**Insulated fork busbar for four single-pole breakers**

**Who needs it and why**
- Panel builders feed one phase to neighbouring breakers with loops of 10 mm² copper wire. Making the loops is slow, and a missed screw runs hot.
- They want one ready-made bar that feeds four breakers from any one terminal.

**Must fit**
- Four M5 terminal screws, pitch 17.8 mm, up to 18.0 mm where modules stand apart; tightened to 2 to 2.5 N m.
- Terminal openings 12 mm wide. They take forks 11 to 12 mm wide, with slots of 5.7 to 6.2 mm, reaching 11.5 to 12.5 mm past the housing face.
- Body on the housing face: at most 5 mm thick, 15 mm front to back and 75 mm long.
- A bar on another phase may stand end to end with it: 5.5 mm clearance, 6.3 mm creepage.

**Electrical**
- 63 A in at any terminal and out at any other; 230/400 V, 50 Hz; 4 kV impulse.
- Conductor section no less than the loops it replaces.
- At most 0.8 W lost in the bar at 63 A.
- Withstands a 15 kA fault behind a 63 A fuse.

**Use and environment**
- Full current in boards at 40 °C; insulation self-extinguishing.
- IP20 once all four terminals are filled.
- Goes in and out with the screws loosened, not removed.
- The fitter can shorten it with hand tools and close the cut end again.
- Insulation stays on a fitted bar under a 30 N push; nothing rattles or slides off when shaken.

**Making it**
- 100,000 a year.
- We make wiring accessories from metal strip and plastic. The main tooling must also serve longer bars of the range.
- No waiting for glue to cure at assembly.

**Design reasoning**

**What the brief asks of the bar**

The worst electrical case is 63 A entering at one end fork and leaving at the other, three pitches or 53.4 mm away. Mechanically, the screws clamp hard on the forks. At 2.5 N m an M5 screw gives about 2.5 / (0.2 × 0.005) = 2,500 N. The insulation sees only handling, the 30 N push and heat. So the copper carries the bar, and the plastic only has to stay on the copper.

**1. Lay the spine flat on the housings**

The simplest comb is a flat stamping, with its spine in the plane of the forks. A spine 7.5 mm wide with 1 mm of plastic on each side would stand 9.5 mm off the housings, and the limit is 5 mm. I bend the forks up at 90° instead, so the spine lies parallel to the housing face. The body is then 4.4 mm thick and 13.9 mm deep. The price is one bend per fork.

**2. Copper, in one piece**

- The spine is 7.5 × 2 = 15 mm², well above the 10 mm² asked. Its width is there for the insulation: it gives the jaws their length and brings the rear edge to the back, which locates it.
- Three pitches have 1.75 × 10⁻⁵ × 53.4 / 15 = 0.062 mΩ and lose 0.25 W at 63 A. The two forks in the path add about 0.03 mΩ. The total is 0.37 W cold and about 0.44 W warm.
- Aluminium of the same section would lose 1.6 times as much, about 0.7 W. That leaves little of the 0.8 W for the contacts, and aluminium creeps and oxidises under a screw.
- Strip of 1 mm would leave 5.4 mm² in the two prongs of a fork, or 11.7 A/mm². At 1.5 mm they would have 8.1 mm², still below the 10 mm² asked.
- The necks are 5.8 mm wide, which at 1.5 mm would be 8.7 mm². Necks and prongs are short and end in a terminal that draws heat away. Bringing a neck up to 10 mm² saves under 0.01 W. Yet the brief sets the section as well as the loss, so the strip is 2 mm thick, which gives the necks 11.6 mm² and the prongs 5.4 × 2 = 10.8 mm². That takes a third more copper.

**3. Forks that must tolerate the module pitch**

On 18.0 mm modules the outer screws sit 1.5 × 0.2 = 0.3 mm off the forks' centres. The 6 mm slot leaves 0.5 mm on each side of an M5 shank, and the 11.4 mm fork leaves 0.3 mm on each side of a 12 mm opening. The slots still fit, but the outer forks then just touch the sides of their openings, and any error in pitch makes them bind. Forks 11.2 mm wide would free 0.1 mm and keep 10.4 mm² in the prongs; they aren't in the model yet.

The slot is 9 mm deep. Its round root shares a centre with the fork's round shoulders, so the metal stays 2.7 mm wide from the prongs round to the neck. The tips' front edge is rolled to 0.4 mm and slides under the loosened screw heads.

**4. Insulation that grips by its own spring**

Moulding plastic round the comb would need a mould for every length in the range. Two glued shells would need curing time. An extruded channel serves every length from one die, so I let its section do the holding.

- Floor and roof are two jaws joined by the back. The gap is 2.2 mm at the back and 1.7 mm at the mouth, so the 2 mm spine springs the mouth open by 0.3 mm.
- The jaws press 1.3 mm behind the spine's front edge, so the spine can't rock. As a cantilever 6.4 mm long and 1.08 mm thick (3 GPa), each jaw moves 0.15 mm and presses with about 20 N over 40 mm of length. Friction of 0.3 on two faces gives about 12 N against sliding, for a comb weighing 0.15 N.
- As extruded, an upturned lip stands 0.2 mm in front of the bends, and the back wall 0.2 mm behind the spine. The lip's inner top edge has only 0.2 mm radius, so it bears high on the bends when the channel is pushed.
- The roof reaches 1 mm past the spine's front edge. Pulling the channel therefore pulls the comb out of loosened terminals.
- Walls are 1.0 to 1.15 mm. The material is rigid, flame-retardant PVC of an 80 °C grade.

**5. Ends that can be opened and closed again**

A cemented cap couldn't be reused on a shortened bar. I use a dry plug: a 1.5 mm plate with a tongue 4 mm long and 2.2 mm thick, which the same jaws grip. The comb slides out, copper and channel are cut separately, and the cap goes back in.

The tongues also stop the spine, with 0.25 mm of play at each end. This sets the channel's length: 60 + 2 × (4 + 0.25) = 68.5 mm. The spine's ends lie 4.25 mm inside the channel.

With two bars butted, the outer forks are 6.7 mm apart, or 6.2 mm if both combs have slid towards the joint. Creepage from spine end to spine end is then about 11 mm.

**Making the pieces**

- **Comb, 100,000 a year: progressive die, then tumbled.** The comb runs endlessly along the strip, carried by its own spine, and is cropped to length, so longer bars use the same die. The bends then run along the grain, which calls for soft strip and an inside radius of 1.6 mm, 0.8 of the thickness. The notches reach 0.5 mm past the bends, so the bend doesn't tear into the spine. Every web is wider than the strip is thick.
- **Channel, 100,000 a year: extruded and sawn square.** This asks for one open section, nearly even walls and rounded corners.
- **End cap, 200,000 a year: injection moulded, eight cavities.** The plate has 1° of draft and the tongue 0.5°. The cap is symmetric about its middle plane, so turned over it fits the other end. The mould parts at the seating face and needs no slides.

Nothing is bought in. The terminal screws belong to the breakers.

**Putting it together**

1. Degrease the comb and clear saw chips from the channel.
2. Push the spine in from one end, necks running along the slot. The rolled lower edge leaves an end face 1.6 mm high, which enters the 1.7 mm mouth and opens it. Centre the comb.
3. Press a cap into each end until its plate seats.
4. Check the fork pitch in a gauge, test insulation on samples, and bag.

**Check against the brief**

| Target | Verdict |
|---|---|
| Screw pitch 17.8 to 18.0 mm | Slots met, with 0.2 mm to spare at 18.0 mm; outer forks open, as they just touch the sides of their openings: to be narrowed, then tested there |
| Fork 11 to 12 mm, slot 5.7 to 6.2 mm, reach 11.5 to 12.5 mm | Met: 11.4, 6 and 11.8 mm |
| Screws tightened to 2 to 2.5 N m | To be tested: up to 2,500 N on soft copper; the pressure is to be worked out from the terminal's clamping faces |
| Body 5 × 15 × 75 mm | Met: 4.4 × 13.9 × 71.5 mm |
| Clearance 5.5 mm, creepage 6.3 mm to the next bar | Met: 6.2 and about 11 mm |
| Section of 10 mm² | Met: 15 mm² in the spine, 11.6 in the necks and 10.8 in the prongs |
| Loss of 0.8 W | Met in the copper by calculation: about 0.44 W warm. That leaves 0.36 W for the two contacts, to be measured |
| 63 A at 40 °C | To be tested; estimated rise 15 to 25 K |
| 4 kV impulse | To be tested, through 1 mm of PVC at the thinnest |
| 15 kA behind a 63 A fuse | To be tested. The prongs bear (115 × 10.8)² = 1.54 million A²s; such a fuse passes some tens of thousands |
| Self-extinguishing | Met by the PVC grade |
| IP20 | Met with all four forks in terminals: the gap between lip and housing is under 2 mm, even with the jaws sprung open, against a test finger of 12 mm |
| In and out with screws loosened | Not shown: the slots are open, but the terminals' room for 2 mm forks is still to be checked with the breakers' makers |
| Shortened and closed again | Met: dry caps, sliding comb |
| 30 N push on the insulation | To be tested, also warm; estimated 50 N cold, or 35 N with the mouth 0.2 mm too wide |
| No rattling or sliding | To be tested on warm-aged bars |
| Tooling for longer bars, no curing | Met |

**Weak spots still open**

- The grip depends on the extruded mouth. If it is 0.2 mm too wide, two thirds of the pinch on the spine is gone. Warm PVC also relaxes, and the jaws' roots stand at about 18 MPa along the spine, and at more over the thicker tongues. Before release, the mouth needs a tolerance that the extruder can hold, and the grip must be worked out with the grade's warm stiffness and creep.
- At 4.2 A/mm² the spine relies on the terminals to carry heat away. They must keep the bar below 80 °C; their own temperature at 63 A has yet to be asked for.
- The slot stays open between the necks, so an unused fork needs a separate cover, which isn't in the model yet.
- The bar is 0.3 mm longer than four pitches of 17.8 mm. Two butted bars share this in the terminal openings, but with the combs centred in their channels, a third uses up the forks' 0.3 mm of play. For longer rows the caps' plates must come down to 1.35 mm.

design.py (build123d, millimetres) builds the pieces and their assembly, and ends with product, the parts list, where each made piece names the folder of its shop programs. Its other words: joins: how the copies of a body hold; flexible: thin and springy; order: each copy with the way it comes from, and how far; part_of: the larger machine; yearly: how many are made in a year; spec: the ratings, loads, sizes and flows of such a product; tools: tool points with their payload.

FILE: design.py
"""Single-phase fork busbar for four modular breakers: 10 mm2, 63 A, 230/400 V."""
from build123d import *


# Comb. The forks mate as "comb fork" with the screw terminals of modular devices (DIN 43880).
POLES = 4
PITCH = 17.8
STRIP_T = 2  # 10 mm2 in the prongs too; soft strip, as the bends run along the grain
FORK_W = 11.4  # this bar's own; the comb fork's nominal width is 12
FORK_H = 15  # tips above the spine's underside
SLOT_W = 6  # comb fork: passes M5 terminal screws on modules up to 18 wide
SLOT_D = 9
NECK_W = 5.8
CORNER_R = 0.4  # at the tips and under the shoulders
DIE_ROLL = 0.4  # the lead-in of the tips and of the spine's ends; on these edges only
NOTCH_R = 0.75
BEND_R = 1.6  # 0.8 x the strip
OUTER_R = BEND_R + STRIP_T
RELIEF = 0.5  # the notches reach past the bends
SPINE_L = 60
SPINE_W = 7.5  # 10 mm2 at least; it reaches the channel's back
SPINE_Y = OUTER_R + RELIEF
SCREW_Z = FORK_H - SLOT_D + SLOT_W / 2  # centre of slot root and shoulders

# Channel: floor and roof are springy jaws that pinch the spine; lip and back locate the comb.
CHANNEL_L = 68.5
CHANNEL_D = 13.9
WALL = 1
ROOT_T = 1.1  # wall of the back and of the jaws' roots
PLAY = 0.2  # of the spine at the stiff back
PINCH = 0.3  # the spine springs the jaws apart by this
GAP = STRIP_T + PLAY
CHANNEL_H = GAP + 2 * ROOT_T
SPINE_Z = ROOT_T + PLAY / 2
FLOOR_Z = SPINE_Z + PINCH / 2  # the jaws as extruded; fitted, they bow out over the tongues
ROOF_Z = CHANNEL_H - FLOOR_Z
LIP_Z = FLOOR_Z - WALL
LIP_H = 3.4
LIP_R = 2
LIP_EDGE_R = 0.2  # keen, so that it bears high on the bends
ROOF_Y = 4.1  # the roof's free edge, behind the necks
HEEL_Y = 6.4  # the jaws press here, well onto the spine, so that it can't rock
BACK_Y = CHANNEL_D - ROOT_T
EDGE_R = 0.3
SECTION = [  # corners as y, z, radius
    (0, LIP_Z, LIP_R), (CHANNEL_D, 0, EDGE_R), (CHANNEL_D, CHANNEL_H, EDGE_R),  # floor and back
    (ROOF_Y, ROOF_Z + WALL, EDGE_R), (ROOF_Y, ROOF_Z, EDGE_R),  # roof's edge
    (HEEL_Y, ROOF_Z, WALL), (BACK_Y, ROOT_T + GAP, EDGE_R),  # under the roof
    (BACK_Y, ROOT_T, EDGE_R), (HEEL_Y, FLOOR_Z, WALL),  # on the floor
    (WALL, FLOOR_Z, LIP_R - WALL), (WALL, LIP_Z + LIP_H, LIP_EDGE_R), (0, LIP_Z + LIP_H, EDGE_R),  # lip
]

# End cap: a dry plug, which pulls out so that a shortened bar can be capped again.
CAP_T = 1.5
CAP_FRONT_R = 1.5
CAP_BACK_R = 0.8
DRAFT = 1
TONGUE_L = 4
TONGUE_PLAY = 0.3  # between lip and back
TONGUE_W = BACK_Y - WALL - TONGUE_PLAY
TONGUE_T = GAP  # fills the back, so the jaws press on it over their whole depth
TONGUE_DRAFT = 0.5
TONGUE_R = 0.4
NOSE = 2  # each edge of the tongue thins to one wall over this
LEAD_IN = 0.3


def make_comb():
    """Origin: middle of the length, in the forks' front face and the spine's underside."""
    upward = (Align.CENTER, Align.MIN)
    with BuildPart() as comb:
        # Spine and bend
        with BuildSketch(Plane.YZ):
            with Locations((OUTER_R, OUTER_R)):
                Circle(OUTER_R)
                Circle(BEND_R, mode=Mode.SUBTRACT)
            Rectangle(OUTER_R, OUTER_R, align=Align.MIN, mode=Mode.INTERSECT)
            with Locations((OUTER_R, 0)):
                Rectangle(RELIEF + SPINE_W, STRIP_T, align=Align.MIN)
        extrude(amount=SPINE_L / 2, both=True)
        # Notches between and beside the necks
        with BuildSketch(), GridLocations(PITCH, 0, POLES + 1, 1):
            RectangleRounded(PITCH - NECK_W, 2 * SPINE_Y, NOTCH_R)
        extrude(amount=OUTER_R, mode=Mode.SUBTRACT)
        # Rolled edge under the spine's ends
        fillet(comb.edges().filter_by(Axis.Y).group_by(Axis.Z)[0].group_by(SortBy.LENGTH)[-1], DIE_ROLL)
        # Forks
        with BuildSketch(mode=Mode.PRIVATE) as fork:
            with Locations((0, OUTER_R)):
                Rectangle(NECK_W, SCREW_Z - OUTER_R, align=upward)
            with Locations((0, SCREW_Z)):
                for width, mode in (FORK_W, Mode.ADD), (SLOT_W, Mode.SUBTRACT):
                    Circle(width / 2, mode=mode)
                    Rectangle(width, FORK_H - SCREW_Z, align=upward, mode=mode)
            Rectangle(FORK_W, OUTER_R, align=upward, mode=Mode.SUBTRACT)  # the bend's own height
            fillet(fork.vertices().group_by(Axis.Y)[1], CORNER_R)
            fillet(fork.vertices().group_by(Axis.Y)[-1], CORNER_R)
        with BuildSketch(Plane.XZ), GridLocations(PITCH, 0, POLES, 1):
            add(fork.sketch)
        extrude(amount=-STRIP_T)
        # Rolled edge across the tips
        with BuildSketch(Plane.YZ), Locations((DIE_ROLL, FORK_H - DIE_ROLL)):
            Rectangle(DIE_ROLL, DIE_ROLL, align=(Align.MAX, Align.MIN))
            Circle(DIE_ROLL, mode=Mode.SUBTRACT)
        extrude(amount=POLES * PITCH / 2, both=True, mode=Mode.SUBTRACT)
    return comb.part


def make_channel():
    """Origin: middle of the length, in the lip's front face, level with the back's lower edge."""
    with BuildPart() as channel:
        with BuildSketch(Plane.YZ) as section:
            Polygon([(y, z) for y, z, _ in SECTION], align=None)
            for y, z, radius in SECTION:
                fillet(section.vertices().sort_by_distance((y, z))[0], radius)
        extrude(amount=CHANNEL_L / 2, both=True)
    return channel.part


def make_end_cap():
    """Origin: front of the seating face, at half height. Turned over, it fits the other end."""
    with BuildPart() as cap:
        with BuildSketch(Plane.YZ) as plate:
            Rectangle(CHANNEL_D, CHANNEL_H, align=(Align.MIN, Align.CENTER))
            fillet(plate.vertices().group_by(Axis.X)[0], CAP_FRONT_R)
            fillet(plate.vertices().group_by(Axis.X)[-1], CAP_BACK_R)
        extrude(amount=CAP_T, taper=DRAFT)
        fillet(cap.faces().sort_by(Axis.X)[-1].edges(), EDGE_R)
        # Floor and roof grip the tongue, lip and back locate it; it keeps the spine's end recessed
        with BuildSketch(Plane.YZ) as tongue, Locations(((WALL + BACK_Y) / 2, 0)):
            quarter = [(TONGUE_W / 2, WALL / 2), (TONGUE_W / 2 - NOSE, TONGUE_T / 2)]
            top = quarter + [(-y, z) for y, z in reversed(quarter)]
            Polygon(top + [(-y, -z) for y, z in top], align=None)
            fillet(tongue.vertices(), TONGUE_R)
        extrude(amount=-TONGUE_L, taper=TONGUE_DRAFT)
        chamfer(cap.faces().sort_by(Axis.X)[0].edges(), LEAD_IN)
    return cap.part


if __name__ == "__main__":
    end_cap = make_end_cap()
    assembly = Compound(children=[
        Location((0, 0, 0)) * make_channel(),  # Channel-1
        Location((0, WALL, SPINE_Z)) * make_comb(),  # Comb-1
        Location((CHANNEL_L / 2, 0, CHANNEL_H / 2)) * end_cap,  # End cap-1
        Location((-CHANNEL_L / 2, 0, CHANNEL_H / 2), (0, 180, 0)) * end_cap,  # End cap-2
    ])

product = {
    "name": "Single-phase fork busbar, 4 modules",
    "yearly": 100000,
    "part_of": "distribution board",
    "pieces": {  # the PVC is a rigid, flame-retardant grade for 80 C, in boards up to 40 C
        "Channel": {"folder": "channel", "material": "PVC", "finish": "light grey plastic", "flexible": True},
        "Comb": {"folder": "comb", "material": "copper ETP", "finish": "copper"},
        "End cap": {"folder": "end_cap", "material": "PVC", "finish": "light grey plastic"},
    },
    "joins": [["Channel-1", held, "clamp"] for held in ("Comb-1", "End cap-1", "End cap-2")],
    "order": [
        {"put": ["Channel-1"]},
        {"put": ["Comb-1"], "from": [1, 0, 0], "travel": CHANNEL_L},
        {"put": ["End cap-1"], "from": [1, 0, 0], "travel": 2 * TONGUE_L},
        {"put": ["End cap-2"], "from": [-1, 0, 0], "travel": 2 * TONGUE_L},
    ],
    "spec": {
        "mates": [["Comb-1", "comb fork"]],
        # The terminal screws belong to the breakers
        "swap": {"pull": [0, 0, -1], "grip": "Channel-1", "release": "terminal screws", "live": False, "tools": True},
        "volts": 400, "amps": 63, "hz": 50, "bil_kv": 4, "watts_lost": 0.44, "cooling": "AN", "grams": 18,
        "ka": 15,  # only behind an upstream fuse
        "ip": 20,  # only with all four forks in their terminals
        "size": [CHANNEL_L + 2 * CAP_T, CHANNEL_D, SPINE_Z + FORK_H],
    },
}
